**Kick-off: robot servo motor with pinion**

An operator of robot welding positioners repairs its own machines. It needs a spare AC servo motor with pinion, holding brake and resolver for the rotary gear unit, complete with its fitting parts. We build 1,200 a year.

**Duty**
- 5 N m rated, 15 N m peak, 4,500 rpm, both ways, in still air up to 40 °C.
- With power off it holds 10 N m, and the shaft gives less than 1°.
- 10,000 running hours between overhauls.

**Gear unit (fixed)**
- Pilot 140 h7; four M8 screws on a 175 mm circle, on the diagonals.
- Ahead of the flange face, a well of 140 mm bore is free for 80 mm. The wheel runs from 80 to 108 mm.
- Pinion: 14 teeth, module 1.5, 20° left-hand helix, profile shift 0.2. It runs in gear oil, which must stay out of the motor.
- The gear housing reaches 80 °C and may carry stray welding current. It brings a lined pilot bore and insulating washers; we insulate the rest of the flange joint.

**Controller (fixed)**
- Three phases up to 400 V, 5 A continuous, 15 A peak.
- 24 V DC for the brake, which may sag by a tenth.
- Resolver signals at 7 V, 10 kHz, in a screened cable of their own, and a thermistor input.
- Glands: M25 for power, M16 for brake and thermistors, M20 for the resolver.

**Room and mass**
- Behind the flange face: 260 mm long, 180 mm wide, 90 mm below the axis and 155 mm above.
- At most 18 kg, so that one fitter can lift it.

**Surroundings and repair**
- Dust, spatter and splashed water: IP54.
- The operator's workshop must be able to renew brake, bearings and shaft seal with the winding left in place.

We are a motor builder with our own machine shop. We can't finish gear teeth once they are hard, and tooling meant for large series is out.

The designer's answer:

**What the pinion does to the motor**

The pinion's pitch diameter is 14 × 1.5 / cos 20° = 22.3 mm. At 15 N m the tooth force is 15,000 / 11.2 = 1,340 N, with 490 N of thrust. With the separating force, the radial load is about 1,450 N, 93.5 mm ahead of the flange face. At 5 N m everything is a third of that. Thrust changes sides with the torque, so one bearing must hold the shaft both ways.

**The brake goes into the gear unit's well**

The closed brake is 41 mm long. Behind the stator it would stretch the motor from 235 to about 275 mm behind the flange, past the 260 allowed. Moving the stator forward into the well would save that length, but would put the winding's heat where no air moves. So the brake sits in a cup ahead of the flange. The cup's nose ends at 74.5 mm, inside the free 80.

Cup and barrel could be one casting. The brake is 96 mm across, though, and the stator's bore is 68, so the brake could never come out past the winding. I split the housing at the flange. The cup carries the pilot, the front bearing and the seal, all on one piece. Pilot and bearing seat are turned in one chucking, so no joint lies between the gear unit's bore and the pinion's axis.

**Torque from a 90 mm stack**

The stator has twelve slots, with one coil on each tooth, and the rotor ten poles. The stack is 122 mm across and 90 long. Rated torque asks for a shear in the air gap of 5 / (2π × 0.034² × 0.09) = 7.6 kPa, which is modest for a motor without a fan. Half the stack would double it, and at least double the heat.

The winding should give about 1.2 N m an ampere: 4.2 A rated and 12.5 A peak, against 5 and 15. In 1.25 mm wire that is 3.4 A/mm². I estimate 340 V at 4,500 rpm. The field alternates at 375 Hz, so the sheets are 0.35 mm electrical steel.

The rotor carries 3.5 mm neodymium magnets under a 0.3 mm glass-fibre band, which leaves a gap of 0.7 mm. At full speed the magnets pull 15 MPa in the band, even if the glue does nothing.

**Holding the stator in aluminium**

The stator is 0.2 mm larger than its bore. Aluminium outgrows it by 0.00116 mm a kelvin, so the nominal fit stays tight to 190 °C. At the loosest limits the grip is 0.10 mm, and it ends at about 106 °C. Six M4 bolts therefore run through the stator's yoke into the cup, and clamp the stack on the barrel's shoulder too.

**A pinion of its own**

The teeth want a case-hardened steel and must go to a gear shop for honing. The shaft wants a tough steel. One piece would send the whole 279 mm shaft outside. A hollow pinion on a spigot is the other choice, but the root circle is 19.2 mm. With a 3.5 mm wall it leaves a 12 mm spigot, and about 150 MPa of bending at peak.

A pinion in 16MnCr5 with an 18 mm shank, pressed into the 42CrMo4 shaft, sees 1,450 × 17.5 / 570 = 45 MPa. At a friction of 0.1 its 0.04 mm grip, about 130 MPa over 24 mm, holds some 160 N m against 15. The shank is relieved under the front bearing, whose seat would otherwise swell.

**Bearings and seal**

The front bearing is a 6206, 39.5 mm behind the tooth load; a 6204 sits 215 mm further back. At peak they carry about 1,700 and 270 N. At rated torque the front one sees an equivalent load of about 0.56 × 570 + 2.3 × (163 + 90) = 900 N, where the 90 N come from the rear bearing's spring. Against a rating of 19.5 kN that gives about 38,000 h at 4,500 rpm.

A circlip and a shoulder fix the front bearing on the shaft, and the brake's body pinches its outer ring in the cup. The rear one floats against a wave spring. The fluororubber seal runs on a 28 mm track, smaller than the bearing's 30 mm seat, so the bearing passes without touching it. At 6.6 m/s the track must be hardened to 55 HRC, which isn't in the model yet.

**Twelve newton metres without power**

Six springs of 88 N press an armature on a splined friction disc. Two faces at a radius of 32.5 mm and a friction of 0.35 give 530 × 0.35 × 2 × 0.0325 = 12 N m. The spline's 0.2 mm of play at 24 mm radius is 0.48°. The armature's notches are milled to leave 0.12 mm on their spacers, another 0.16°.

The air gap is 0.25 mm. Spacer, armature and disc are held to 0.02, 0.01 and 0.03 mm, so it lies between 0.19 and 0.31.

**Keeping welding current out**

A 0.5 mm polyester sheet lies between flange and gear unit (the kit holds two), and each M8 screw runs in a polyamide sleeve. The sleeves are 14 mm long, and the washers' seats lie 14.2 mm from the face, so the screws clamp the flange and not the sleeves. An O-ring in the flange presses on the sheet.

Welding current also reaches the shaft, through the gear teeth. Steel balls would pass it on to the housing, where it could burn through the earth core and leave the housing unearthed. Both bearings therefore have ceramic balls. The brake's friction disc touches shaft and housing too, so its compound holds no metal or carbon.

**Leads, plugs and the box**

The box rises above the barrel, so its four entries face forward beside it. Phase leads end in a keyed plug, and brake, thermistors and resolver in a small board with screw terminals for the outer cables. The power and brake plugs pass lined slots in the rear wall. The earth core has a screw to itself. The lid's raised panel gives the leads room.

The brake's two leads slide through a sleeved hole in the yoke, so they can be plugged in while the cup still stands off.

**Made 1,200 times a year**

- Cup, barrel, rear section, box and lid are gravity die castings in A356, machined only at joints, seats, slots and holes.
- Stator and rotor each take 308,000 sheets a year, which earns a stamping die.
- End insulators and the transport cap are injection moulded. Gasket, films and labels are cut on steel-rule dies.
- The brake's flat steel plates are laser cut and ground, and its friction disc is moulded. Shaft, pinion, balance rings and the brake's body, hub and spacers are turned.
- Bearings, seal, resolver, magnets, plugs and screws are bought.

**Order of assembly and repair**

The wound stator is shrunk into the empty barrel. Shaft, rotor, closed brake, front bearing and cup form a drive end, which enters from the front; the six bolts are tightened from behind. Rear section, resolver, box and lid follow.

For a repair the same bolts free the drive end. The brake comes off forward once cup and bearing are off, and the stator stays put. The price is that box, resolver and rear section come off first, and the resolver must be set to the magnets again.

**Check against the brief**

- 5 and 15 N m, 4,500 rpm, at the given current: met on paper, with 4.2 and 12.5 A against 5 and 15. The voltage for the peak at this speed and the winding's temperature must be worked out before release; torque at full speed and heating at 40 °C to be tested.
- Holding torque: met on paper, 12 N m against 10. Below a friction of 0.29 it would fall short, so each brake is tested. Shaft play: met at nominal sizes, 0.64° against 1°; the moulded spline's tolerance must stay within the 0.15 mm left.
- Brake release at 21.6 V: to be tested. I estimate that the hot coil lifts across about 0.35 mm. The widest new gap is 0.31, so little is left for wear: this brake is for holding, not for routine stopping. We must ask the buyer how many emergency stops it has to take, and set their wear against the 0.04 mm left.
- 10,000 h: met for bearing fatigue. Grease and seal life in the hot front end are to be tested.
- Pilot, screws, pinion and well: met, with 140 h7, four holes on 175 mm, teeth from 76 to 111 mm over the wheel's 80 to 108, and the nose at 74.5 of 80. The pilot's h7 band needs a gauge of its own at inspection.
- Room: met, at 235 mm long, 158 wide, 79 below the axis and 137 above.
- Mass: met, about 15 kg against 18.
- Controller's signals and glands: met, with entries of M25, M16 and two of M20, and terminals of its own for the resolver's cable.
- Insulated flange joint: met with the gear unit's own lining and washers. Current can still reach the shaft through the gear teeth, which the flange parts don't prevent. The ceramic balls in both the 6206 and the 6204, which cost more than steel ones, and the friction disc keep it from the housing and the earth core.
- Oil sealing and IP54: to be tested. The sheet's outer face has no ring of its own and seals only by being pressed flat. If it leaks, the kit must gain a sealant for that face.
- 80 °C flange: to be tested on the sleeves and the sheet. The sheet carries all the clamping force, and polyester softens near 75 °C: work out what creep takes from the screws, or change to glass-epoxy.
- Repair with the winding in place: met for brake, bearings and seal. A worn pinion is best changed with its shaft, since its blind press fit offers nothing to pull on but the teeth.
- 1,200 a year and our shop's limits: met; the honing of the flanks goes outside.

design.py (build123d, millimetres) builds the pieces and their assembly, and ends with product, the parts list, where each made piece names the folder of its shop programs. Its other words: bodies: what moves as one, the first standing still; joins: how the copies of a body hold; joints: a tree, each at 0 in the pose drawn; after: joints that move first; loose: taken away before the rest moves; stops: copies that meet at the end of a range; springs: their two ends; cables: drawn only; order: each copy with the way it comes from, and how far; show: about six seconds of the product at work; stands: false if it is held, hung or bolted down; mounted: what a wall, door or bench holds; beside: lies by the product; part_of: the larger machine; in_place: wound, tied or threaded where it sits; yearly: how many are made in a year; spec: the ratings, loads, sizes and flows of such a product; drives: what moves each axis; tools: tool points with their payload; tolerances: datums, sizes and fits that matter, by piece. Part 1 of 3:

FILE: design.py
"""AC servo motor with pinion, holding brake and resolver, and its fitting kit.

Each round piece is built about z, which runs from the pinion toward the box; y points to the top of the box.
A size that ends in _Z is a station along the motor, counted from the flange's face.
"""

import math
from functools import cache

from build123d import *


# Castings
STOCK = 1.5  # left on the faces that are machined
DRAFT, CORE_DRAFT, ROOT_ROUND = 1.5, 2, 3
DOWEL_D, DOWEL_L, DOWEL_DEEP, DOWEL_GRIP, DOWEL_PLAY = 3, 8, 5, 0.02, 0.2  # the registers centre; the dowels only clock
DOWEL_R = 64.8  # below the axis, in both ends of the barrel
PITCH = {3: 0.5, 4: 0.7, 5: 0.8, 6: 1, 16: 1.5, 20: 1.5, 25: 1.5}
CLEAR = {3: 3.4, 4: 4.5, 5: 5.5, 6: 6.6}
LEAD_IN = 0.5

# Flange: it mates with the gearbox by a pilot of 140 h7 and four sleeved M8 screws.
# The gearbox brings the rest of the insulation: a lined pilot bore, and an insulating washer under each screw's steel washer
FLANGE_W, FLANGE_CORNERS_D = 158, 197
FLANGE_EDGE_T, FLANGE_MID_T = 10, 14.5
MOUNT_PCD, MOUNT_HOLE = 175, 11
PAD_D, PAD_T, SEAT_D, SEAT_T = 22, 17, 20, 14.2  # pads behind the holes; the washers' seats in them lie 0.2 above the sleeves' ends
PILOT_D, PILOT_Z = 140, -6.5
KIT_RING_D, KIT_CORD, KIT_GROOVE_D, KIT_GROOVE = 142, 3, 144.5, 2.3  # O-ring 142 x 3: stretched by 1.8% in its groove, it stays there while the motor is fitted
AXIS_HEIGHT = FLANGE_W / 2

# Cup: the drive end shield, which houses the brake
CUP_Z, CUP_FRONT_D, CUP_ROOT_D, CUP_EDGE = -73, 135, 138.6, 8
NOSE_Z, NOSE_D = -74.5, 64
RIM_D, RIM_Z, RIM_PLAY = 153, 6, 0.1  # its register in the flange
CUP_RING_D = 138  # O-ring 138 x 2 between rim and flange
CUP_MOUTH_D, CUP_FLOOR_Z, CUP_HUB_D, CUP_ROOM_D, CUP_RIB = 98, -65, 71, 125, 11
CUP_SCREW_R, CUP_SCREW_ANGLES = 56, range(0, 360, 60)  # one in each rib; they run through the stator's yoke behind the teeth and clamp it too
SEAL_D, SEAL_OD, SEAL_W, SEAL_Z = 28, 50, 7, -66  # DIN 3760 AS; bearing and circlip pass over its track without touching
THROAT_D = 45
FRONT_BEARING, FRONT_BEARING_Z = (30, 62, 16), -62  # ISO 15 6206
BRAKE_Z = FRONT_BEARING_Z + FRONT_BEARING[2]
NIP, RACE_D = 0.2, 54  # the outer ring stands so far out of its seat, and the brake's body pinches it there, outside this diameter
SHELF_Z = BRAKE_Z - NIP

# Barrel
BARREL_D, BARREL_END_Z = 136, 128
BOSS_R, BOSS_ANGLES, BOSS_D = 71.5, (30, 150, 210, 330), 17
RAMP_Z, RAMP_END_Z = 80, 96
STEP_D = 119  # the stator's shoulder
LEAD_R, LEAD_HOLE = 55, 4.5  # the way of the brake's leads, above the axis

# Rear section
REAR_L, COLLAR_FROM, COLLAR_SEAM, COLLAR_D, RIB_D = 52.5, 39.5, 47, 137.7, 16.4
RIB_GAP = 1.2  # the ribs stand clear of the barrel's bosses, so that the screws close the round joint
SPIGOT_L, SPIGOT_PLAY, SPIGOT_BORE = 7.5, 0.07, 115.5
RING_D, RING_CORD, GROOVE_W, GROOVE_DEEP, GROOVE_FROM = 119, 2, 2.6, 1.55, -5  # the two O-rings as fitted
RING_FREE_D = 117  # they are stretched into their grooves, so that no slack stands out where the spigot enters the barrel
REAR_WALL, REAR_HUB_D, REAR_HUB_FROM, REAR_THROAT_D = 10, 60, 25, 38
REAR_BEARING, REAR_BEARING_Z = (20, 47, 14), 154  # ISO 15 6204
WAVE_OD, WAVE_ID, WAVE_T, WAVE_H, WAVE_PRESS = 46.6, 39.2, 0.6, 2.2, 0.2
HEAD_BORE, HEAD_DEEP = 11, 7  # for the four housing screws
BOX_PILOT_D, BOX_PILOT_BORE, BOX_PILOT_H = 90, 85, 3
BOX_SCREW_R, BOX_SCREW_ANGLES = 52, (45, 135, 225, 315)
PASSAGE_R, PASSAGE, PASSAGE_ANGLES = 36, (25, 11), (135, 45)  # slots for the power and signal leads, which pass with their plugs on
RESOLVER_D, RESOLVER_BODY_D, RESOLVER_FOOT, RESOLVER_L, RESOLVER_BORE, RESOLVER_SUNK = 52.4, 48, 5, 26, 30, 3  # size 21
CLAMP_R, CLAMP_ANGLES, CLAMP_D, CLAMP_FOOT_D, CLAMP_T, CLAMP_PULL = 29.5, (90, 210, 330), 10, 6, 1.5, 0.2  # the rim bites before the foot lands

# Box and lid
BOX_Z, BOX_L = BARREL_END_Z + REAR_L, 32.5
BOX_CORNERS = ((29, -70), (71, -41), (71, 116), (35, 134.5))  # one half of the rim
BOX_ROUND, BOX_EDGE, PAD_H, FOOT_D = 12, 3, 1, 131
BOX_WALL, BOX_FLOOR, BOX_SEAT, BOX_SEAT_D, POST_TOP, POST_D = 4, 6.5, 5.4, 11, 13, 8.5
BLANKS, BLANK_M, BLANK_D, BLANK_T = ((51, 100.5), (0, 116)), 20, 25, 1  # entries to IEC 60423
SMALL_PLUG, SMALL_PLUG_M, SMALL_PLUG_D = (54, 69), 16, 25
LARGE_PLUG, LARGE_PLUG_M, LARGE_PLUG_D = (-29.5, 104.5), 25, 32
KNOCKOUT, KNOCKOUT_D = (-49, 75), 27
LID_SCREWS = [(side * x, y) for x, y in ((24, -63.5), (64, 34), (28, 127.5)) for side in (1, -1)]
LID_BOSS_D, LID_STOP_D, GASKET_EYE = 15, 9, (9.4, 15.6)  # a stop round each screw holds the gasket at a fifth's squeeze
GASKET_T, GASKET_GAP, GASKET_OVER = 2, 1.6, 1.2
BOX_CAST_L = BOX_L + GASKET_GAP + 1.2
LID_Z, LID_T, LID_OVER, LID_EDGE = BOX_Z + BOX_L + GASKET_GAP, 5, 2.5, 2
PANEL_AT, PANEL_FOOT, PANEL_TOP, PANEL_H, PANEL_WALL = (0, 32), (110, 162), (78, 130), 15, 4  # room for the leads
LABEL_Z, LABEL, LABEL_T = 200.5, (52, 18), 0.1
BOARD_AT, BOARD, BOARD_T, BOARD_HOLES, BOARD_HOLE = (17, 72), (46, 38), 1.6, (38, 30), 3.2
XH_PITCH, XH_HOLE, XH_H = 2.5, 0.95, 7  # JST XH
HEADERS = {"J1": (7, (-9, -7)), "J2": (4, (12, -7))}  # resolver with its screen; brake and thermistors
TERMINAL_PITCH, TERMINAL_HOLE, TERMINAL = 2.54, 1.1, (6.2, 8.5)  # screw terminals, so that no plug has to pass a gland
TERMINALS = {"J3": (7, (-9, 7)), "J4": (4, (12, 7))}  # the resolver's cable; the cable for brake and thermistors
SOCKET_AT, SOCKET, SOCKET_EARS, POWER_PITCH, POWER_PLUG = (-34, 76), (22, 18, 10), 30, 6.35, (20, 14, 8)
EAR_D, EAR_T = 8, 2
EARTH_AT = (-56, 96)  # the supply's earth core has this post to itself, beside its entry

# Stator: 12 slots, one coil on each tooth; 96 turns a phase give 1.2 N m an ampere, and 340 V at 4500 rpm
SLOTS, SHEET_T, SHEETS, STACK_Z = 12, 0.35, 257, 24  # both stacks are pressed and built to length, within one sheet; the count is nominal
STACK_L = SHEETS * SHEET_T
STATOR_D, STATOR_BORE, STATOR_SHRINK = 122, 68, 0.2  # the barrel grows 0.00116 a kelvin more: tight up to 190 C, with 90 MPa in its wall at 20 C
STATOR_BAND, CORE_BAND = [-0.06, 0.05], [-0.05, 0.02]  # under and over, on the stator's rim and the rotor core's bore: both dies are kept within them
SLEEVING_WALL, LEAD_SLEEVE_L, BRAKE_SLEEVE_L, PASSAGE_SLEEVE_L = 0.5, 120, 11.4, 16  # every hole that leads pass is lined
TOOTH_W, TOOTH_FROM, TOOTH_TO, TIP_R, SLOT_MOUTH, SLOT_ROUND = 10, 36.5, 50, 35.2, 2.6, 0.65
LINER_T, LINER_OVER, LINER_LIP = 0.25, 3, 3.3  # flanks, floor and lips all lap the end insulators: 3 of creepage from wire to iron
LINER_PLAY = 0.1  # it slides in past the sheets' burrs; the resin fills the gap
LINING = LINER_PLAY + LINER_T
SADDLE_ROUND, INSULATOR_WALL, RING_H, CHEEK_H, CHEEK_R, EYE_D, EYE_H = 1.2, 2, 13, 11, 34.2, 7.5, 4
SADDLE_T = LINER_OVER + SADDLE_ROUND
COIL_FROM, COIL_TO, COIL_GAP = 37, 49, 0.5
WEDGE_W, WEDGE_TO, WEDGE_WEB, WEDGE_WEB_TO, WEDGE_OVER = 7.2, 37.25, 0.8, 51.2, 11  # its head shuts the slot, and its web parts the two coils up to their heads
PTC, PTC_R, PTC_TEETH = (6, 3, 1.5), 43, (0, 2, 4)  # one in each phase: U has teeth 0, 1, 6, 7, W 2, 3, 8, 9, and V 4, 5, 10, 11

# Rotor: 10 poles, air gap 0.7
POLES, CORE_D, CORE_BORE, CORE_RIB = 10, 59, 36, (2.7, 0.8)
TAB_W, TAB_H, KEYWAY_W, KEYWAY_DEEP = 6, 2.2, 6.2, 2.5  # a tab on each sheet keys the core to the shaft
MAGNET_T, MAGNET_ARC, MAGNET_L, BAND_T = 3.5, 30, 44.5, 0.3  # two in a row leave 0.95 between the balance rings, and 0.4 between the ribs
BALANCE_D, BALANCE_BORE, BALANCE_T = 63, 35.97, 6  # brass grows more than the shaft: still 0.04 tight at 100 C

# Brake: six springs of 88 N on two faces at a radius of 32.5 hold 12 N m; hot and at 21.6 V the coil lifts them across 0.35
BRAKE_D, BRAKE_BORE, BRAKE_L, BRAKE_PLAY = 96, 39, 26, 0.06
BRAKE_RELIEF = 1  # in its back, clear of the bearing's inner ring and seal
WELL_ID, WELL_OD, WELL_DEEP, BRAKE_LEAD_DEEP = 52, 74, 20, 16
BRAKE_R, BRAKE_SCREW_ANGLES, SPRING_ANGLES = 42.5, (0, 120, 240), (45, 75, 165, 195, 285, 315)
BEARING_SCREW_ANGLES, ACCESS_W = (60, 180, 300), 10  # three screws draw the closed brake on to the bearing; both plates are notched for their heads
SPRING_D, SPRING_WIRE, SPRING_COILS, SPRING_FREE, SPRING_L, SPRING_POCKET = 7.2, 1.3, 8, 22, 17, 7.5
STROKE, ARMATURE_T, ARMATURE_D, ARMATURE_BORE, ARMATURE_RECESS = 0.25, 6, 95, 40, (55, 1.5)  # the hub runs on through the disc into the recess
NOTCH_W, NOTCH_STOCK = 9.12, 0.25  # milled: 0.16 degrees of play on the spacers
END_PLATE_T, END_PLATE_D, END_PLATE_BORE = 4.5, 97, 56
BRAKE_SOCKET_AT, BRAKE_SOCKET, BRAKE_EAR, BRAKE_PITCH, BRAKE_PLUG = (0, 35.5), (9, 10, 7), 8, 3.81, (8, 7, 6)  # the coil's leads end on the end plate
SPACER_D, SPACER_BORE, SPACER_EDGE = 9, 5.2, 0.15
DISC_D, DISC_T, DISC_STOCK = 75, 4, 0.5  # faced after moulding, since its thickness sets the air gap
ARMATURE_Z = BRAKE_Z + BRAKE_L + STROKE
DISC_Z = ARMATURE_Z + ARMATURE_T
END_PLATE_Z = DISC_Z + DISC_T
SPACER_L = STROKE + ARMATURE_T + DISC_T
HUB_MODULE, HUB_TEETH, HUB_BORE, HUB_L, HUB_END_Z, SPLINE_PLAY = 2, 24, 37, 14, -0.5, 0.2
SPLINE_LEAD_IN = (0.8, 12)  # depth and angle, on every flank of the disc's teeth

# Shaft and pinion
SHAFT_Z, SHAFT_END_Z = -76, 203
JOURNAL_OVER, SHRINK = 0.01, 0.04  # k5 under both bearings; the grip of core and pinion
JOURNAL_BAND = [-0.008, 0.001]  # under and over, for k5
HUB_SHRINK = 0.06  # H7/s6: this grip alone carries the brake's torque
CLIP_T, CLIP_GROOVE_D, CLIP_GROOVE_W = 1.5, 28.6, 1.6  # DIN 471 for 30
TRACK_END_Z, TRACK_LEAD_IN = -65.6, (1.35, 3)  # the lead-in of DIN 3760
COLLAR_SHAFT_D, NECK_D, TAIL_D, RESOLVER_SEAT_D, SHIM_T = 40, 27, 17, 12, 1
FLAT_AT, FLAT_L = 5.2, 10  # a flat in line with the keyway clocks the resolver's rotor to the magnets
TAIL_CENTRE_D, END_WASHER = 8, (6.4, 17, 3)  # DIN 6340 M6 clamps the resolver's rotor
RESOLVER_Z = BOX_Z - RESOLVER_SUNK
MODULE, TEETH, HELIX, SHIFT, FACE = 1.5, 14, -20, 0.2, 35  # left-hand teeth
PINION_PITCH_D = MODULE * TEETH / math.cos(math.radians(HELIX))
PINION_D = PINION_PITCH_D + 2 * MODULE * (1 + SHIFT)
SHANK_D, SHANK_L, SHANK_BORE_L, CENTRE_D, VENT_D = 18, 46, 49, 6, 4  # a hole from centre to centre vents the shaft's bore
WAIST_D, WAIST = 17.6, (12, 32)  # the shank is relieved under the front bearing, whose seat would otherwise swell
CAP_L, CAP_D, CAP_WALL, CAP_END, CAP_HOLE = 35, 28.1, 1.2, 1.5, 13

# Kit
SHEET_W, SHEET_CORNERS_D, SHEET_OPENING, SHEET_HOLE, KIT_SHEET_T = 168, 202, 141, 8.5, 0.5
SLEEVE_D, SLEEVE_WALL, SLEEVE_L = 10, 0.9, 14
BACKING, HEAT_LABEL, FLASH_LABEL = (85, 79), (35, 62), (23, 21)


def tan(degrees):
    return math.tan(math.radians(degrees))


def polar(radius, angle):
    return radius * math.cos(math.radians(angle)), radius * math.sin(math.radians(angle))


def ring_of(radius, angles):
    return [polar(radius, angle) for angle in angles]


def turned(point, angle):
    (c, s), (x, y) = polar(1, angle), point[:2]
    return (c * x - s * y, s * x + c * y, *point[2:])


def outline(points, plane=Plane.XY):
    """A closed outline through (x, y), or (x, y, radius) where the corner is rounded."""
    with BuildSketch(plane) as sketch:
        Polygon(*[p[:2] for p in points], align=None)
        for radius in {p[2] for p in points if len(p) > 2}:
            corners = [p[:2] for p in points if p[2:] == (radius,)]
            fillet([v for v in sketch.vertices() if any(math.dist((v.X, v.Y), c) < 1e-4 for c in corners)], radius)
    return sketch.sketch


def section(points):
    """Half a section in radius and z, to be revolved."""
    return outline(points, Plane.XZ)


def tube(inner, outer, z0, z1):
    return section([(inner / 2, z0), (outer / 2, z0), (outer / 2, z1), (inner / 2, z1)])


def chamfered_tube(inner, outer, length, edge=LEAD_IN):
    r, R, z = inner / 2, outer / 2, length
    return section([(r + edge, 0), (R - edge, 0), (R, edge), (R, z - edge), (R - edge, z), (r + edge, z), (r, z - edge), (r, edge)])


def tangents(a, a_d, b, b_d):
    """The corners of the web between two circles."""
    way = math.degrees(math.atan2(b[1] - a[1], b[0] - a[0]))
    lean = math.degrees(math.acos((a_d - b_d) / 2 / math.dist(a, b)))
    rims = ((a, a_d, -1), (b, b_d, -1), (b, b_d, 1), (a, a_d, 1))
    return [(p[0] + polar(d / 2, way + side * lean)[0], p[1] + polar(d / 2, way + side * lean)[1]) for p, d, side in rims]


def face_groove(ring_d):
    """The inner and outer diameter of the groove for a housing O-ring."""
    return ring_d + RING_CORD - GROOVE_W, ring_d + RING_CORD + GROOVE_W


def drill_depth(m, thread):
    return thread + 3.5 * PITCH[m]


def holes(places, z, d, deep, way=-1, tap=False):
    """Blind or through holes from the face at z; a tapped one is drilled on past its thread."""
    core = d - PITCH[d] if tap else d
    end = drill_depth(d, deep) if tap else deep
    steps = [(d / 2, deep), (core / 2, deep)] if tap else []
    points = [(0, 0), (d / 2, 0), *steps, (core / 2, end), (0, end + core / 2 / tan(59))]
    with BuildPart() as drill:
        revolve(section([(r, way * depth) for r, depth in points]), Axis.Z)
    return [Pos(x, y, z) * drill.part for x, y in places]


def bores(places, d, z0, z1):
    return [Solid.make_cylinder(d / 2, z1 - z0, Plane((x, y, z0))) for x, y in places]


MOUNT_HOLES = ring_of(MOUNT_PCD / 2, (45, 135, 225, 315))
BOSSES = ring_of(BOSS_R, BOSS_ANGLES)
CUP_SCREWS = ring_of(CUP_SCREW_R, CUP_SCREW_ANGLES)
BEARING_SCREWS = ring_of(BRAKE_R, BEARING_SCREW_ANGLES)
BRAKE_SCREWS = ring_of(BRAKE_R, BRAKE_SCREW_ANGLES)
SPRINGS = ring_of(BRAKE_R, SPRING_ANGLES)
BOX_SCREWS = ring_of(BOX_SCREW_R, BOX_SCREW_ANGLES)
CLAMPS = ring_of(CLAMP_R, CLAMP_ANGLES)
PASSAGES = ring_of(PASSAGE_R, PASSAGE_ANGLES)
DOWEL, BOX_DOWEL, BRAKE_DOWEL, LEAD_WAY = (0, -DOWEL_R), (0, -BOX_SCREW_R), (BRAKE_R, 0), (0, LEAD_R)
BRAKE_SOCKET_SCREW = (BRAKE_SOCKET_AT[0], BRAKE_SOCKET_AT[1] + BRAKE_EAR)
BOARD_CORNERS = [(i * BOARD_HOLES[0] / 2, j * BOARD_HOLES[1] / 2) for i in (-1, 1) for j in (-1, 1)]
BOARD_POSTS = [(BOARD_AT[0] + x, BOARD_AT[1] + y) for x, y in BOARD_CORNERS]
SOCKET_POSTS = [(SOCKET_AT[0] + side * SOCKET_EARS / 2, SOCKET_AT[1]) for side in (-1, 1)]
ENTRIES = [(SMALL_PLUG, SMALL_PLUG_M, SMALL_PLUG_D), (LARGE_PLUG, LARGE_PLUG_M, LARGE_PLUG_D), *[(at, BLANK_M, BLANK_D) for at in BLANKS]]
THREAD = {"cup": 13.5, "brake": 12, "bearing": 15.5, "boss": 16.5, "clamp": 5.5, "lid": 12.5, "post": 7.5, "shaft": 12.5}  # depths


# Cup

CUP_FRONT_CUT = [(PILOT_D / 2, PILOT_Z - 1), (PILOT_D / 2, 0), (KIT_GROOVE_D / 2, 0), (KIT_GROOVE_D / 2, KIT_GROOVE),
                 (RIM_D / 2 - LEAD_IN, KIT_GROOVE), (RIM_D / 2, KIT_GROOVE + LEAD_IN)]
CUP_RIM_CUT = [((RIM_D - RIM_PLAY) / 2 - LEAD_IN, RIM_Z), ((RIM_D - RIM_PLAY) / 2, RIM_Z - LEAD_IN), ((RIM_D - RIM_PLAY) / 2, KIT_GROOVE - 1)]
CUP_BORE = [(CUP_MOUTH_D / 2 + LEAD_IN, RIM_Z), (CUP_MOUTH_D / 2, RIM_Z - LEAD_IN), (CUP_MOUTH_D / 2, SHELF_Z + 11),
            ((BRAKE_D + BRAKE_PLAY) / 2, SHELF_Z + 9), ((BRAKE_D + BRAKE_PLAY) / 2, SHELF_Z),
            (FRONT_BEARING[1] / 2 + LEAD_IN, SHELF_Z), (FRONT_BEARING[1] / 2, SHELF_Z - 1), (FRONT_BEARING[1] / 2, FRONT_BEARING_Z),
            (RACE_D / 2, FRONT_BEARING_Z), (RACE_D / 2, FRONT_BEARING_Z - 1), (THROAT_D / 2, FRONT_BEARING_Z - 1)]
CUP_SEAL_BORE = [(SEAL_OD / 2 + 0.4, NOSE_Z), (SEAL_OD / 2, NOSE_Z + 1.2), (SEAL_OD / 2, SEAL_Z), (THROAT_D / 2, SEAL_Z), (THROAT_D / 2, FRONT_BEARING_Z - 1)]


@cache
def cup_casting():
    """Six pockets leave ribs that carry the bearing's hub and all the screws."""
    back, pilot, rim = RIM_Z + STOCK, PILOT_D / 2 + STOCK, RIM_D / 2 + STOCK
    seat, bearing, throat = BRAKE_D / 2 - STOCK, FRONT_BEARING[1] / 2 - STOCK, THROAT_D / 2 - STOCK
    with BuildPart() as casting:
        revolve(section([(throat - 0.6, NOSE_Z - STOCK), (NOSE_D / 2 - 0.2, NOSE_Z - STOCK), (NOSE_D / 2, CUP_Z, 1.5), (CUP_FRONT_D / 2, CUP_Z, CUP_EDGE),
                         (CUP_ROOT_D / 2, PILOT_Z), (pilot, PILOT_Z + 2.2), (pilot + 0.2, KIT_GROOVE - STOCK, 1.6), (rim, KIT_GROOVE - STOCK), (rim + 0.3, back),
                         (seat + 1.5, back), (seat - 0.4, SHELF_Z + STOCK, 2), (bearing, SHELF_Z + STOCK), (bearing - 0.6, FRONT_BEARING_Z + STOCK, 2),
                         (throat, FRONT_BEARING_Z + STOCK)]), Axis.Z)
        with BuildPart(mode=Mode.PRIVATE) as pocket:
            with BuildSketch(Plane.XY.offset(back)) as sector:
                Circle(CUP_ROOM_D / 2)
                Circle(CUP_HUB_D / 2, mode=Mode.SUBTRACT)
                with Locations(polar(CUP_RIB, 30)):
                    Polygon((0, 0), polar(CUP_ROOM_D, 0), polar(CUP_ROOM_D, 60), align=None, mode=Mode.INTERSECT)
                fillet(sector.vertices(), 7)
            extrude(amount=CUP_FLOOR_Z - back, taper=CORE_DRAFT)
            fillet(pocket.edges().group_by(Axis.Z)[0], 3)
        with PolarLocations(0, len(CUP_SCREWS)):
            add(pocket.part, mode=Mode.SUBTRACT)
    return casting.part


def make_cup():
    far = FLANGE_W
    with BuildPart() as cup:
        add(cup_casting())
        revolve(section([*CUP_FRONT_CUT, (far, KIT_GROOVE + LEAD_IN), (far, PILOT_Z - 1)]), Axis.Z, mode=Mode.SUBTRACT)
        revolve(section([(0, far), *[(0, NOSE_Z), *CUP_SEAL_BORE[:-1]], *CUP_BORE[::-1], *CUP_RIM_CUT, (far, KIT_GROOVE - 1), (far, far)]), Axis.Z, mode=Mode.SUBTRACT)
        revolve(tube(0, PILOT_D, NOSE_Z - 5, NOSE_Z), Axis.Z, mode=Mode.SUBTRACT)
        revolve(tube(*face_groove(CUP_RING_D), RIM_Z - GROOVE_DEEP, RIM_Z), Axis.Z, mode=Mode.SUBTRACT)
        add(holes(CUP_SCREWS, RIM_Z, 4, THREAD["cup"], tap=True), mode=Mode.SUBTRACT)
        add(holes(BEARING_SCREWS, SHELF_Z, 5, THREAD["bearing"], tap=True), mode=Mode.SUBTRACT)
        add(holes([BRAKE_DOWEL], SHELF_Z, DOWEL_D - DOWEL_GRIP, DOWEL_DEEP), mode=Mode.SUBTRACT)
        add(holes([DOWEL], RIM_Z, DOWEL_D + DOWEL_PLAY, DOWEL_DEEP), mode=Mode.SUBTRACT)
    return cup.part


# Barrel with its flange

BARREL_FRONT_BORE = [(RIM_D / 2 + 0.3, 0), (RIM_D / 2, 0.3), (RIM_D / 2, RIM_Z), (STEP_D / 2 + LEAD_IN, RIM_Z), (STEP_D / 2, RIM_Z + LEAD_IN)]
BARREL_BORE = [(STATOR_D / 2 + 0.6, BARREL_END_Z), (STATOR_D / 2, BARREL_END_Z - 1.6), (STATOR_D / 2, STACK_Z), (STEP_D / 2, STACK_Z)]
CORE_ROOT_R = STATOR_D / 2 - 1.2
CORE_TIP_R = CORE_ROOT_R - (BARREL_END_Z - RIM_Z + 2 * STOCK) * tan(DRAFT)


def ribbed(d, rib_d, z):
    """A round section with the four screw ribs, whose flanks run in along x."""
    with BuildSketch(Plane.XY.offset(z)) as sketch:
        Circle(d / 2)
        for x, y in BOSSES:
            with Locations((x, y)):
                Circle(rib_d / 2)
            Polygon(*tangents((x / 2, y), rib_d + 5, (x, y), rib_d), align=None)
        offset(amount=ROOT_ROUND)
        offset(amount=-ROOT_ROUND)
    return sketch.sketch


def flange_back(thickness, slope):
    """All that lies ahead of a face that falls away from the middle toward both sides."""
    far = 2 * FLANGE_W
    with BuildPart() as ahead:
        extrude(section([(-far, thickness - far * slope), (0, thickness), (far, thickness - far * slope), (far, -far), (-far, -far)]), amount=far, both=True)
    return ahead.part


FLANGE_SLOPE = (FLANGE_MID_T - FLANGE_EDGE_T) / (FLANGE_W / 2)


@cache
def barrel_casting():
    """Two side cores form the barrel's outside and the back of the flange."""
    end = BARREL_END_Z + STOCK
    with BuildPart() as flange:
        with BuildSketch(Plane.XY.offset(FLANGE_MID_T + 0.5)) as square:
            Rectangle(FLANGE_W, FLANGE_W)
            Circle(FLANGE_CORNERS_D / 2, mode=Mode.INTERSECT)
            fillet(square.vertices(), 5)
        extrude(amount=-FLANGE_MID_T - 0.5 - STOCK, taper=DRAFT)
        add(flange_back(FLANGE_MID_T, FLANGE_SLOPE), mode=Mode.INTERSECT)
    with BuildPart() as pads:
        with BuildSketch(Plane.XY.offset(FLANGE_EDGE_T - 1)):
            for x, y in MOUNT_HOLES:
                with Locations((x, y)):
                    Circle(PAD_D / 2 - 0.4)
                with Locations((0, y)):
                    Circle(PAD_D / 2 + 2)
                Polygon(*tangents((0, y), PAD_D + 4, (x, y), PAD_D - 0.8), align=None)
        extrude(amount=PAD_T)
        add(flange_back(PAD_T, tan(DRAFT)), mode=Mode.INTERSECT)
    with BuildPart() as bosses:
        extrude(ribbed(BARREL_D, BOSS_D, RAMP_Z - 2), amount=end - RAMP_Z + 2)
        crest, rise = BOSS_R + BOSS_D / 2, (BOSS_R + BOSS_D / 2 - BARREL_D / 2) / (RAMP_END_Z - RAMP_Z)
        revolve(section([(BARREL_D / 2 - 2 * rise, RAMP_Z - 2), (crest + 2 * rise, RAMP_END_Z + 2), (crest + 5, RAMP_Z - 2)]), Axis.Z, mode=Mode.SUBTRACT)
    with BuildPart() as casting:
        revolve(section([(0, RIM_Z), (BARREL_D / 2 + 6, RIM_Z), (BARREL_D / 2 + 6, FLANGE_EDGE_T), (BARREL_D / 2, FLANGE_MID_T + 0.5, 6), (BARREL_D / 2, RAMP_END_Z), (0, RAMP_END_Z)]), Axis.Z)
        add([flange.part, pads.part, bosses.part])
        revolve(section([(0, -STOCK), (RIM_D / 2 - STOCK, -STOCK), (RIM_D / 2 - STOCK - 0.3, RIM_Z - STOCK, 2), (CORE_TIP_R, RIM_Z - STOCK),
                         (CORE_ROOT_R, end), (0, end)]), Axis.Z, mode=Mode.SUBTRACT)
    return casting.part


def make_barrel():
    far = FLANGE_W
    with BuildPart() as barrel:
        add(barrel_casting())
        revolve(section([(0, -far), (far, -far), (far, 0), *BARREL_FRONT_BORE, *BARREL_BORE[::-1], (far, BARREL_END_Z), (far, 2 * far), (0, 2 * far)]), Axis.Z, mode=Mode.SUBTRACT)
        add(bores(MOUNT_HOLES, MOUNT_HOLE, 0, PAD_T), mode=Mode.SUBTRACT)
        add(bores(MOUNT_HOLES, SEAT_D, SEAT_T, PAD_T + 1), mode=Mode.SUBTRACT)
        add(holes(BOSSES, BARREL_END_Z, 6, THREAD["boss"], tap=True), mode=Mode.SUBTRACT)
        add(holes([DOWEL], RIM_Z, DOWEL_D - DOWEL_GRIP, DOWEL_DEEP, way=1) + holes([DOWEL], BARREL_END_Z, DOWEL_D - DOWEL_GRIP, DOWEL_DEEP), mode=Mode.SUBTRACT)
    return barrel.part


# Rear section: its origin lies in the joint with the barrel

SPIGOT_R, PILOT_R = (STATOR_D - SPIGOT_PLAY) / 2, (BOX_PILOT_D - SPIGOT_PLAY) / 2
REAR_SEAT = REAR_BEARING_Z - BARREL_END_Z + REAR_BEARING[2] + WAVE_H
REAR_SPIGOT_CUT = [(SPIGOT_R - LEAD_IN, -SPIGOT_L), (SPIGOT_R, 1 - SPIGOT_L), (SPIGOT_R, 0), (COLLAR_D / 2, 0), (COLLAR_D / 2, RIB_GAP)]
REAR_BORE = [(REAR_BEARING[1] / 2 + LEAD_IN, REAR_HUB_FROM), (REAR_BEARING[1] / 2 + 0.005, REAR_HUB_FROM + 1), (REAR_BEARING[1] / 2 + 0.005, REAR_SEAT),
             (REAR_THROAT_D / 2, REAR_SEAT), (REAR_THROAT_D / 2, REAR_L - RESOLVER_SUNK)]
REAR_PILOT_CUT = [(PILOT_R - LEAD_IN, REAR_L + BOX_PILOT_H), (PILOT_R, REAR_L + BOX_PILOT_H - LEAD_IN), (PILOT_R, REAR_L)]
REAR_RESOLVER_BORE = [(BOX_PILOT_BORE / 2, REAR_L + BOX_PILOT_H), (BOX_PILOT_BORE / 2, REAR_L), (RESOLVER_D / 2 + 0.32, REAR_L), (RESOLVER_D / 2 + 0.02, REAR_L - 0.3),
                      (RESOLVER_D / 2 + 0.02, REAR_L - RESOLVER_SUNK), (REAR_THROAT_D / 2, REAR_L - RESOLVER_SUNK)]


def collar(d):
    """The collar's outline: straight from rib to rib, and on to the round top and bottom."""
    with BuildSketch(Plane.XY.offset(COLLAR_SEAM)) as sketch:
        Circle(d / 2)
        with Locations(BOSSES):
            Circle(BOSS_D / 2 + 0.2)
        for boss in BOSSES:
            Polygon(*tangents((0, 0), d, boss, BOSS_D + 0.4), align=None)
        Rectangle(2 * BOSSES[0][0] + BOSS_D + 0.4, 2 * BOSSES[0][1])
    return sketch.sketch


@cache
def rear_casting():
    """The die parts on the collar, which tapers both ways from there."""
    back, nose, wall = REAR_L + STOCK, -SPIGOT_L - STOCK, REAR_L - REAR_WALL
    bearing, throat = REAR_BEARING[1] / 2 - STOCK, REAR_THROAT_D / 2 - STOCK
    with BuildPart() as front_of_collar:
        extrude(collar(COLLAR_D - 0.6), amount=COLLAR_FROM - COLLAR_SEAM, taper=CORE_DRAFT)
        fillet(front_of_collar.edges().group_by(Axis.Z)[0], 2)
    with BuildPart() as casting:
        extrude(ribbed(COLLAR_D - 0.2, RIB_D, COLLAR_SEAM), amount=-STOCK - COLLAR_SEAM, taper=1)
        add(front_of_collar.part)
        extrude(collar(COLLAR_D), amount=back - COLLAR_SEAM, taper=CORE_DRAFT)
        revolve(section([(0, nose), (SPIGOT_R + STOCK, nose), (SPIGOT_R + STOCK + 0.3, -STOCK, 2), (SPIGOT_R + 5, -STOCK), (SPIGOT_R + 5, 0), (0, 0)]), Axis.Z)
        revolve(section([(0, REAR_L), (PILOT_R + 5, REAR_L), (PILOT_R + 5, back), (PILOT_R + STOCK + 0.2, back, 2), (PILOT_R + STOCK, back + BOX_PILOT_H), (0, back + BOX_PILOT_H)]), Axis.Z)
        revolve(section([(0, nose), (SPIGOT_BORE / 2, nose), (SPIGOT_BORE / 2 - (wall - nose) * tan(DRAFT), wall, 4), (REAR_HUB_D / 2, wall, 3),
                         (REAR_HUB_D / 2 - 0.7, REAR_HUB_FROM - STOCK), (bearing, REAR_HUB_FROM - STOCK), (bearing - 0.6, REAR_SEAT - STOCK, 2), (throat, REAR_SEAT - STOCK),
                         (throat - 0.5, back), (BOX_PILOT_BORE / 2 - STOCK - 0.2, back, 2), (BOX_PILOT_BORE / 2 - STOCK, back + BOX_PILOT_H), (0, back + BOX_PILOT_H)]), Axis.Z, mode=Mode.SUBTRACT)
    return casting.part


def make_rear_section():
    far = FLANGE_W
    with BuildPart() as rear:
        add(rear_casting())
        revolve(section([(0, -far), (far, -far), (far, RIB_GAP), *REAR_SPIGOT_CUT[::-1], (0, -SPIGOT_L)]), Axis.Z, mode=Mode.SUBTRACT)
        revolve(tube(2 * (SPIGOT_R - GROOVE_DEEP), STATOR_D, GROOVE_FROM, GROOVE_FROM + GROOVE_W), Axis.Z, mode=Mode.SUBTRACT)
        revolve(section([(0, 0), (REAR_HUB_D / 2 + 5, 0), (REAR_HUB_D / 2 + 5, REAR_HUB_FROM), *REAR_BORE[:-1], *REAR_RESOLVER_BORE[::-1], *REAR_PILOT_CUT,
                         (far, REAR_L), (far, far), (0, far)]), Axis.Z, mode=Mode.SUBTRACT)
        revolve(tube(*face_groove(RING_D), REAR_L - GROOVE_DEEP, REAR_L), Axis.Z, mode=Mode.SUBTRACT)
        add(bores(BOSSES, CLEAR[6], 0, REAR_L) + bores(BOSSES, HEAD_BORE, REAR_L - HEAD_DEEP, REAR_L), mode=Mode.SUBTRACT)
        add(holes(BOX_SCREWS, REAR_L, 5, REAR_WALL + 2, tap=True), mode=Mode.SUBTRACT)
        with BuildSketch(Plane.XY.offset(REAR_L)):
            for place, angle in zip(PASSAGES, PASSAGE_ANGLES):
                with Locations(place):
                    SlotOverall(*PASSAGE, rotation=angle + 90)
        extrude(amount=-REAR_WALL - 4, mode=Mode.SUBTRACT)
        add(holes(CLAMPS, REAR_L, 3, THREAD["clamp"], tap=True), mode=Mode.SUBTRACT)
        add(holes([DOWEL], 0, DOWEL_D + DOWEL_PLAY, DOWEL_DEEP, way=1) + holes([BOX_DOWEL], REAR_L, DOWEL_D - DOWEL_GRIP, DOWEL_DEEP), mode=Mode.SUBTRACT)
    return rear.part


# Box: its origin lies in the face of its foot. Lid: in its joint face

def box_outline(grow, z, lugs=False):
    """The rim's outline, grown all round; with lugs, less the bosses of the lid's screws."""
    corners = [*BOX_CORNERS, *[(-x, y) for x, y in BOX_CORNERS[::-1]]]
    with BuildSketch(Plane.XY.offset(z)) as sketch:
        add(outline([(x, y, BOX_ROUND) for x, y in corners]))
        if grow:
            offset(amount=grow)
        if lugs:
            with Locations(LID_SCREWS):
                Circle(LID_BOSS_D / 2, mode=Mode.SUBTRACT)
            offset(amount=-ROOT_ROUND)
            offset(amount=ROOT_ROUND)
    return sketch.sketch


@cache
def box_casting():
    rim = BOX_CAST_L
    with BuildPart() as room:
        extrude(box_outline(-BOX_WALL, rim, lugs=True), amount=BOX_FLOOR - rim, taper=DRAFT)
        fillet(room.edges().group_by(Axis.Z)[0], 1.5)
    with BuildPart() as post:
        revolve(section([(0, BOX_FLOOR - 1), (POST_D / 2 + 2, BOX_FLOOR - 1), (POST_D / 2 + 2, BOX_FLOOR), (POST_D / 2 + 0.3, BOX_FLOOR, 1.5), (POST_D / 2, POST_TOP + 1), (0, POST_TOP + 1)]), Axis.Z)
    with BuildPart() as casting:
        extrude(box_outline(0, rim), amount=PAD_H - rim, taper=DRAFT)
        fillet(casting.edges().group_by(Axis.Z)[0], BOX_EDGE)
        add(room.part, mode=Mode.SUBTRACT)
        for at, d in [((0, 0), FOOT_D), (KNOCKOUT, KNOCKOUT_D), *[(at, d + 0.6) for at, _, d in ENTRIES]]:
            with Locations((*at, PAD_H)):
                Cone(d / 2 - 0.2, d / 2, PAD_H + 1, align=(Align.CENTER, Align.CENTER, Align.MAX))
        with Locations(BOARD_POSTS + SOCKET_POSTS + [EARTH_AT]):
            add(post.part)
        revolve(section([(0, -1), (BOX_PILOT_D / 2 - STOCK - 0.3, -1), (BOX_PILOT_D / 2 - STOCK, BOX_FLOOR), (0, BOX_FLOOR)]), Axis.Z, mode=Mode.SUBTRACT)
    return casting.part


def make_box():
    with BuildPart() as box:
        add(box_casting())
        split(bisect_by=Plane.XY, keep=Keep.TOP)
        split(bisect_by=Plane.XY.offset(BOX_L), keep=Keep.BOTTOM)
        revolve(section([(0, 0), (BOX_PILOT_D / 2 + LEAD_IN, 0), (BOX_PILOT_D / 2, LEAD_IN), (BOX_PILOT_D / 2, BOX_FLOOR), (0, BOX_FLOOR)]), Axis.Z, mode=Mode.SUBTRACT)
        for at, m, _ in ENTRIES:
            add(bores([at], m, 0, BOX_FLOOR), mode=Mode.SUBTRACT)
        add(bores(BOX_SCREWS, CLEAR[5], 0, BOX_FLOOR) + bores(BOX_SCREWS, BOX_SEAT_D, BOX_SEAT, BOX_FLOOR + 1), mode=Mode.SUBTRACT)
        add(bores([BOX_DOWEL], DOWEL_D + DOWEL_PLAY, 0, BOX_FLOOR), mode=Mode.SUBTRACT)
        add(bores(BOARD_POSTS + SOCKET_POSTS + [EARTH_AT], POST_D + 2, POST_TOP, POST_TOP + 2), mode=Mode.SUBTRACT)
        add(holes(BOARD_POSTS + SOCKET_POSTS, POST_TOP, 3, THREAD["post"], tap=True) + holes([EARTH_AT], POST_TOP, 4, THREAD["post"], tap=True), mode=Mode.SUBTRACT)
        add(bores(LID_SCREWS, LID_STOP_D, BOX_L, BOX_L + GASKET_GAP))
        add(holes(LID_SCREWS, BOX_L + GASKET_GAP, 5, THREAD["lid"], tap=True), mode=Mode.SUBTRACT)
    return box.part


def panel(inset, z0, z1):
    """The lid's raised panel, or with an inset the room under it."""
    lean = (PANEL_FOOT[0] - PANEL_TOP[0]) / 2 / PANEL_H
    sizes = lambda z: [size - 2 * (inset * math.hypot(1, lean) + (z - LID_T) * lean) for size in PANEL_FOOT]
    with BuildPart() as raised:
        for z in (z0, z1):
            with BuildSketch(Plane.XY.offset(z)):
                with Locations(PANEL_AT):
                    RectangleRounded(*sizes(z), sizes(z)[0] / 2 - PANEL_TOP[0] / 3)
        loft(ruled=True)
        fillet(raised.edges().group_by(Axis.Z)[-1], 8 - inset)
    return raised.part


@cache
def lid_casting():
    with BuildPart() as casting:
        extrude(box_outline(LID_OVER, -1), amount=LID_T + 1, taper=CORE_DRAFT)
        fillet(casting.edges().group_by(Axis.Z)[-1], LID_EDGE)
        add(panel(0, LID_T - 1, LID_T + PANEL_H))
        add(panel(PANEL_WALL, -1, LID_T + PANEL_H - PANEL_WALL), mode=Mode.SUBTRACT)
    return casting.part


def make_lid():
    with BuildPart() as lid:
        add(lid_casting())
        split(bisect_by=Plane.XY, keep=Keep.TOP)
        add(bores(LID_SCREWS, CLEAR[5], 0, LID_T), mode=Mode.SUBTRACT)
    return lid.part


def gasket_outline():
    with BuildSketch() as sketch:
        add(box_outline(GASKET_OVER, 0))
        add(box_outline(-BOX_WALL, 0), mode=Mode.SUBTRACT)
        with Locations(LID_SCREWS):
            Circle(GASKET_EYE[1] / 2)
            Circle(GASKET_EYE[0] / 2, mode=Mode.SUBTRACT)
    return sketch.sketch


def make_lid_gasket():
    with BuildPart() as gasket:
        extrude(gasket_outline(), amount=GASKET_T)
    return gasket.part


# Stator: a tooth lies along x

HALF_SLOT = 180 / SLOTS


def slot_points():
    """One half of a slot, which lies along x: from its mouth along the tooth to the middle of its floor."""
    flank = [turned((x, -TOOTH_W / 2, SLOT_ROUND), HALF_SLOT) for x in (TOOTH_FROM, TOOTH_TO)]
    return [(STATOR_BORE / 2 - 1, SLOT_MOUTH / 2), (TIP_R, SLOT_MOUTH / 2), flank[0][:2], flank[1], (TOOTH_TO / math.cos(math.radians(HALF_SLOT)), 0, SLOT_ROUND)]


def stator_outline():
    half = slot_points()
    with BuildSketch() as sketch:
        Circle((STATOR_D + STATOR_SHRINK) / 2)
        Circle(STATOR_BORE / 2, mode=Mode.SUBTRACT)
        with PolarLocations(0, SLOTS, HALF_SLOT):
            add(outline([*[(x, -y, *r) for x, y, *r in half[:-1]], *half[::-1]]), mode=Mode.SUBTRACT)
        with PolarLocations(LEAD_R, 3, 90):
            Circle(LEAD_HOLE / 2, mode=Mode.SUBTRACT)
        with Locations(CUP_SCREWS):
            Circle(CLEAR[4] / 2, mode=Mode.SUBTRACT)
    return sketch.sketch


def make_stator_sheet():
    with BuildPart() as sheet:
        extrude(stator_outline(), amount=SHEET_T)
    return sheet.part


TIP_END = turned((TIP_R, SLOT_MOUTH / 2), -HALF_SLOT)
TIP_ANGLE = math.degrees(math.atan2(-TIP_END[1] - TOOTH_W / 2, TOOTH_FROM - TIP_END[0]))
LINER_L, WEDGE_L = STACK_L + 2 * LINER_OVER, STACK_L + 2 * WEDGE_OVER


def liner_points(inset):
    """One face of the liner: the slot's wall, moved in by inset."""
    flank, radius, (along, across) = -TOOTH_W / 2 - inset, SLOT_ROUND - inset, turned((-LINER_LIP, -inset), TIP_ANGLE)
    corners = [(TOOTH_FROM + along, across - TOOTH_W / 2), (TOOTH_FROM + inset * tan(TIP_ANGLE / 2), flank, radius), (TOOTH_TO - inset, flank, radius)]
    half = [turned(p, HALF_SLOT) for p in corners]
    return [*[(x, -y, *r) for x, y, *r in half], ((TOOTH_TO - inset) / math.cos(math.radians(HALF_SLOT)), 0, radius), *half[::-1]]


def make_slot_liner():
    with BuildPart() as liner:
        extrude(outline([*liner_points(LINER_PLAY), *liner_points(LINING)[::-1]]), amount=LINER_L, dir=(0, 0, 1))
    return liner.part


def wedge_points():
    """A T, whose head lies on the liner's lips."""
    (x0, y0), (x1, y1, _) = liner_points(LINING)[:-3:-1]
    half = [(x0, y0), (x0 + (x1 - x0) * (WEDGE_W / 2 - y0) / (y1 - y0), WEDGE_W / 2), (WEDGE_TO, WEDGE_W / 2), (WEDGE_TO, WEDGE_WEB / 2), (WEDGE_WEB_TO, WEDGE_WEB / 2)]
    return [*[(x, -y) for x, y in half], *half[::-1]]


def make_slot_wedge():
    with BuildPart() as wedge:
        extrude(outline(wedge_points()), amount=WEDGE_L, dir=(0, 0, 1))
    return wedge.part


def saddle_hollows():
    """They are cored from the stack's side, and leave an even wall."""
    with BuildPart() as hollows:
        with BuildSketch():
            with PolarLocations((TOOTH_FROM + TOOTH_TO) / 2, SLOTS):
                RectangleRounded(TOOTH_TO - TOOTH_FROM, TOOTH_W - 2 * INSULATOR_WALL, 1)
        extrude(amount=SADDLE_T - INSULATOR_WALL, taper=CORE_DRAFT)
    return hollows.part


def make_end_insulator():
    """A ring, with a saddle and a cheek for each coil. Its foot has the teeth's outline, so that the liners lap it all round; an eye holds the sleeve of the brake's leads."""
    along, across = turned((-LINER_LIP, 0), TIP_ANGLE)
    lip = [(TOOTH_FROM, TOOTH_W / 2), (TOOTH_FROM + along, TOOTH_W / 2 - across)]
    with BuildPart() as tooth:
        with BuildSketch(Plane.YZ.offset(TOOTH_FROM - 1)) as saddle:
            Trapezoid(TOOTH_W, SADDLE_T, 89, align=(Align.CENTER, Align.MIN))
            fillet(saddle.vertices().group_by(Axis.Y)[-1], SADDLE_ROUND)
        extrude(amount=TOOTH_TO - TOOTH_FROM + 2)
        with BuildSketch():
            Polygon(*[(x, -y) for x, y in lip[::-1]], *lip, (0, lip[1][1]), (0, -lip[1][1]), align=None)
            Circle(CHEEK_R, mode=Mode.SUBTRACT)
        extrude(amount=CHEEK_H, taper=0.8)
    with BuildPart() as insulator:
        with BuildSketch():
            with Locations(LEAD_WAY):
                Circle(EYE_D / 2)
                Rectangle(EYE_D, LEAD_R - TOOTH_TO - 1, align=(Align.CENTER, Align.MAX))
        extrude(amount=EYE_H, taper=1)
        for apothem, taper, mode in ((TOOTH_TO + INSULATOR_WALL, 1, Mode.ADD), (TOOTH_TO, -1, Mode.SUBTRACT)):
            for z in (0, RING_H):
                with BuildSketch(Plane.XY.offset(z)):
                    RegularPolygon(apothem - z * tan(taper), SLOTS, major_radius=False, rotation=HALF_SLOT)
            loft(ruled=True, mode=mode)
        with PolarLocations(0, SLOTS):
            add(tooth.part)
        add([saddle_hollows(), *bores([LEAD_WAY], LEAD_HOLE, 0, EYE_H)], mode=Mode.SUBTRACT)
    return insulator.part


def coil_build(x):
    """How thick the winding lies on the tooth at x."""
    return x * tan(HALF_SLOT) - COIL_GAP - TOOTH_W / 2 - LINING


def make_coil():
    width, length = TOOTH_W + 2 * LINING, STACK_L + 2 * SADDLE_T
    with BuildPart() as coil:
        for x in (COIL_FROM, COIL_TO):
            with BuildSketch(Plane.YZ.offset(x)):
                RectangleRounded(width + 2 * coil_build(x), length + 2 * coil_build(x), coil_build(x) + SADDLE_ROUND)
        loft(ruled=True)
        with BuildSketch(Plane.YZ.offset(COIL_FROM)):
            RectangleRounded(width, length, SADDLE_ROUND)
        extrude(amount=COIL_TO - COIL_FROM, mode=Mode.SUBTRACT)
    return coil.part


def make_thermistor():
    with BuildPart() as bead:
        Box(*PTC, align=(Align.CENTER, Align.CENTER, Align.MIN))
        fillet(bead.edges().filter_by(Axis.Z), 1)
    return bead.part


# Rotor

def rotor_outline():
    with BuildSketch() as sketch:
        Circle(CORE_D / 2)
        with PolarLocations(CORE_D / 2, POLES, 180 / POLES):
            RectangleRounded(2 * CORE_RIB[1], CORE_RIB[0], 0.3)  # the magnets lie between these ribs
        Circle(CORE_BORE / 2, mode=Mode.SUBTRACT)
        with Locations((0, CORE_BORE / 2)):
            RectangleRounded(TAB_W, 2 * TAB_H, 0.3)
    return sketch.sketch


def make_rotor_sheet():
    with BuildPart() as sheet:
        extrude(rotor_outline(), amount=SHEET_T)
    return sheet.part


def make_magnet():
    with BuildPart() as magnet:
        with BuildSketch():
            Circle(CORE_D / 2 + MAGNET_T)
            Circle(CORE_D / 2, mode=Mode.SUBTRACT)
            Rectangle(CORE_D, 2 * polar(CORE_D / 2, MAGNET_ARC / 2)[1], align=(Align.MIN, Align.CENTER), mode=Mode.INTERSECT)
        extrude(amount=MAGNET_L)
    return magnet.part


def make_rotor_band():
    with BuildPart() as band:
        revolve(tube(CORE_D + 2 * MAGNET_T, CORE_D + 2 * (MAGNET_T + BAND_T), 0, 2 * MAGNET_L), Axis.Z)
    return band.part


def make_balance_ring():
    with BuildPart() as ring:
        revolve(chamfered_tube(BALANCE_BORE, BALANCE_D, BALANCE_T), Axis.Z)
    return ring.part


CORE_END_Z = STACK_Z + STACK_L + BALANCE_T + 3  # the seat has length to spare for the stack's tolerance
KEYWAY_ENDS = (STACK_Z - 2 - SHAFT_Z, CORE_END_Z + 1 - SHAFT_Z)
SHAFT_STEPS = [  # diameter, and the station at which it ends
    (SEAL_D, TRACK_END_Z), (FRONT_BEARING[0] + JOURNAL_OVER, BRAKE_Z), (HUB_BORE - 0.5, HUB_END_Z - HUB_L - 1), (HUB_BORE + HUB_SHRINK, HUB_END_Z), (COLLAR_SHAFT_D, STACK_Z - BALANCE_T),
    (CORE_BORE + SHRINK, CORE_END_Z), (NECK_D, REAR_BEARING_Z), (REAR_BEARING[0] + JOURNAL_OVER, REAR_BEARING_Z + REAR_BEARING[2] + 1),
    (TAIL_D, RESOLVER_Z - SHIM_T), (RESOLVER_SEAT_D - 0.02, SHAFT_END_Z)]

def shaft_profile(steps=SHAFT_STEPS):
    """Radius and z from the front end, with a lead-in on each step."""
    points, start = [], SHAFT_Z
    for k, (d, end) in enumerate(steps):
        rises, falls = k == 0 or d > steps[k - 1][0], k == len(steps) - 1 or d > steps[k + 1][0]
        edge, run = (min(LEAD_IN, (d - steps[k - 1][0]) / 2), 1) if k else TRACK_LEAD_IN
        points += [(d / 2 - edge, start), (d / 2, start + run)] if rises else [(d / 2, start)]
        points += [(d / 2, end - 1), (d / 2 - LEAD_IN, end)] if falls else [(d / 2, end)]
        start = end
    return [(r, z - SHAFT_Z) for k, (r, z) in enumerate(points) if k == 0 or math.dist(points[k - 1], (r, z)) > 1e-6]


def make_shaft():
    length, groove = SHAFT_END_Z - SHAFT_Z, FRONT_BEARING_Z - SHAFT_Z
    with BuildPart() as shaft:
        revolve(section([(SHANK_D / 2 + LEAD_IN, 0), *shaft_profile(), (TAIL_CENTRE_D / 2, length), (0, length - TAIL_CENTRE_D / 2 / tan(30)),
                         (0, SHANK_BORE_L), (SHANK_D / 2, SHANK_BORE_L), (SHANK_D / 2, 1)]), Axis.Z)
        revolve(tube(CLIP_GROOVE_D, COLLAR_SHAFT_D, groove - CLIP_GROOVE_W, groove), Axis.Z, mode=Mode.SUBTRACT)
        add(holes([(0, 0)], length, 6, THREAD["shaft"], tap=True), mode=Mode.SUBTRACT)
        with BuildSketch(Plane((0, CORE_BORE / 2 - KEYWAY_DEEP, 0), x_dir=(0, 0, 1), z_dir=(0, 1, 0))):
            SlotCenterPoint((sum(KEYWAY_ENDS) / 2, 0), (KEYWAY_ENDS[0], 0), KEYWAY_W)
        extrude(amount=2 * KEYWAY_DEEP, mode=Mode.SUBTRACT)
        with Locations((0, FLAT_AT, length)):
            Box(RESOLVER_SEAT_D, RESOLVER_SEAT_D, FLAT_L, align=(Align.CENTER, Align.MIN, Align.MAX), mode=Mode.SUBTRACT)
    return shaft.part


def toothed(module, teeth, shift=0, helix=0, thicker=0, tip=1, root=1.25):
    """The end view of involute teeth of 20 degrees, the first on x."""
    slant = math.cos(math.radians(helix))
    pitch_r, pressure = module * teeth / slant / 2, math.atan(tan(20) / slant)
    base_r, tip_r, root_r = pitch_r * math.cos(pressure), pitch_r + module * (tip + shift), pitch_r - module * (root - shift)
    involute = lambda a: math.tan(a) - a
    half = lambda r: math.degrees((math.pi / 2 + 2 * shift * tan(20)) / teeth + thicker / 2 / pitch_r + involute(pressure) - involute(math.acos(min(base_r / r, 1))))
    start = max(base_r, root_r)
    flank = (start, (start + tip_r) / 2, tip_r)
    with BuildSketch() as sketch:
        with BuildLine():
            for k in range(teeth):
                mid, nxt = 360 * k / teeth, 360 * (k + 1) / teeth
                for side in (-1, 1):
                    ThreePointArc(*[polar(r, mid + side * half(r)) for r in flank])
                    if start > root_r:
                        Line(polar(root_r, mid + side * half(start)), polar(start, mid + side * half(start)))
                ThreePointArc(polar(tip_r, mid - half(tip_r)), polar(tip_r, mid), polar(tip_r, mid + half(tip_r)))
                ThreePointArc(polar(root_r, mid + half(start)), polar(root_r, (mid + nxt) / 2), polar(root_r, nxt - half(start)))
        make_face()
    return sketch.sketch


PINION_SHANK = [((SHANK_D + SHRINK) / 2, 0), ((SHANK_D + SHRINK) / 2, SHANK_L - 1.5), (SHANK_D / 2 - LEAD_IN, SHANK_L)]
PINION_WAIST = [(SHANK_D / 2 + 0.3, WAIST[1] + 1), (WAIST_D / 2, WAIST[1] - 1.5), (WAIST_D / 2, WAIST[0] + 1.5), (SHANK_D / 2 + 0.3, WAIST[0] - 1)]
PINION_NOSE = [(PINION_D / 2 - 1, -FACE), (PINION_D / 2, 1 - FACE)]


def make_pinion():
    """Its origin lies in the shoulder that stops on the shaft's end. After hardening, a gear shop hones the flanks to class 6 between the two centres"""
    twist = math.degrees(FACE * tan(HELIX) / (PINION_PITCH_D / 2))
    with BuildPart() as pinion:
        end_view = Pos(0, 0, -FACE) * toothed(MODULE, TEETH, SHIFT, HELIX).face()
        add(Solid.extrude_linear_with_rotation(end_view, (0, 0, -FACE), (0, 0, FACE), twist))
        revolve(section([(PINION_D / 2 - 2, -FACE - 1), (PINION_D / 2 + 1, 2 - FACE), (PINION_D / 2 + 1, -FACE - 1)]), Axis.Z, mode=Mode.SUBTRACT)
        revolve(section([(0, 0), *PINION_SHANK, (0, SHANK_L)]), Axis.Z)
        revolve(section(PINION_WAIST), Axis.Z, mode=Mode.SUBTRACT)
        cone = (CENTRE_D - VENT_D) / 2 / tan(30)
        revolve(section([(0, -FACE), (CENTRE_D / 2, -FACE), (VENT_D / 2, cone - FACE), (VENT_D / 2, SHANK_L - cone), (CENTRE_D / 2, SHANK_L), (0, SHANK_L)]), Axis.Z, mode=Mode.SUBTRACT)
    return pinion.part


CAP_FLARE = (CAP_L - CAP_END) * tan(0.6)
CAP_SECTION = [(CAP_HOLE / 2, 0), (CAP_D / 2, 0, 1.5), (CAP_D / 2 + CAP_FLARE, CAP_L), (CAP_D / 2 - CAP_WALL + CAP_FLARE, CAP_L), (CAP_D / 2 - CAP_WALL, CAP_END), (CAP_HOLE / 2 + 0.1, CAP_END)]


def make_pinion_cap():
    """It guards the teeth in transport, and grips their tips."""
    with BuildPart() as cap:
        revolve(section(CAP_SECTION), Axis.Z)
    return cap.part


# Brake

def make_brake_body():
    """Its back is the front bearing's cap."""
    with BuildPart() as body:
        revolve(chamfered_tube(BRAKE_BORE, BRAKE_D, BRAKE_L), Axis.Z)
        revolve(tube(0, RACE_D, 0, BRAKE_RELIEF), Axis.Z, mode=Mode.SUBTRACT)
        revolve(tube(WELL_ID, WELL_OD, BRAKE_L - WELL_DEEP, BRAKE_L), Axis.Z, mode=Mode.SUBTRACT)
        add(bores(BEARING_SCREWS, CLEAR[5], 0, BRAKE_L), mode=Mode.SUBTRACT)
        add(holes(BRAKE_SCREWS, BRAKE_L, 5, THREAD["brake"], tap=True), mode=Mode.SUBTRACT)
        add(holes([BRAKE_DOWEL], 0, DOWEL_D + DOWEL_PLAY, DOWEL_DEEP, way=1), mode=Mode.SUBTRACT)
        add(bores(SPRINGS, SPRING_POCKET, BRAKE_L + STROKE - SPRING_L, BRAKE_L), mode=Mode.SUBTRACT)
        with BuildSketch(Plane.XZ.offset(-BRAKE_D / 2)):
            with Locations((0, BRAKE_L - BRAKE_LEAD_DEEP)):
                Circle(LEAD_HOLE / 2)
        extrude(amount=(BRAKE_D - WELL_OD) / 2 + 1, mode=Mode.SUBTRACT)
    return body.part


def make_brake_coil():
    with BuildPart() as coil:
        revolve(chamfered_tube(WELL_ID + 0.2, WELL_OD - 0.2, WELL_DEEP - 1), Axis.Z)
    return coil.part


def make_brake_spring():
    with BuildPart() as spring:
        revolve(tube(SPRING_D - 2 * SPRING_WIRE, SPRING_D, 0, SPRING_L), Axis.Z)
    return spring.part


def make_brake_spacer():
    with BuildPart() as spacer:
        revolve(chamfered_tube(SPACER_BORE, SPACER_D, SPACER_L, SPACER_EDGE), Axis.Z)
    return spacer.part


def notched_ring(d, bore, notches):
    """notches: the width of each, by its angle; they are open to the rim."""
    with BuildSketch() as sketch:
        Circle(d / 2)
        Circle(bore / 2, mode=Mode.SUBTRACT)
        for angle, width in notches.items():
            with Locations(polar(BRAKE_R + width, angle)):
                SlotCenterToCenter(2 * width, width, rotation=angle, mode=Mode.SUBTRACT)
        fillet([v for v in sketch.vertices() if abs(math.hypot(v.X, v.Y) - d / 2) < 1e-3 and v.X < d / 2 - 1e-3], 1)
    return sketch.sketch


ACCESS_NOTCHES = dict.fromkeys(BEARING_SCREW_ANGLES, ACCESS_W)


def armature_outline(stock=0):
    """Three notches slide on the spacers and take the braking torque."""
    return notched_ring(ARMATURE_D, ARMATURE_BORE, ACCESS_NOTCHES | dict.fromkeys(BRAKE_SCREW_ANGLES, NOTCH_W - 2 * stock))


def make_armature():
    with BuildPart() as armature:
        extrude(armature_outline(), amount=ARMATURE_T)
        revolve(tube(0, ARMATURE_RECESS[0], ARMATURE_T - ARMATURE_RECESS[1], ARMATURE_T), Axis.Z, mode=Mode.SUBTRACT)
    return armature.part


def end_plate_outline():
    with BuildSketch() as sketch:
        add(notched_ring(END_PLATE_D, END_PLATE_BORE, ACCESS_NOTCHES))
        with Locations(BRAKE_SCREWS):
            Circle(CLEAR[5] / 2, mode=Mode.SUBTRACT)
    return sketch.sketch


def make_brake_end_plate():
    with BuildPart() as plate:
        extrude(end_plate_outline(), amount=END_PLATE_T)
        add(bores([BRAKE_SOCKET_SCREW], 3, 0, END_PLATE_T), mode=Mode.SUBTRACT)
    return plate.part
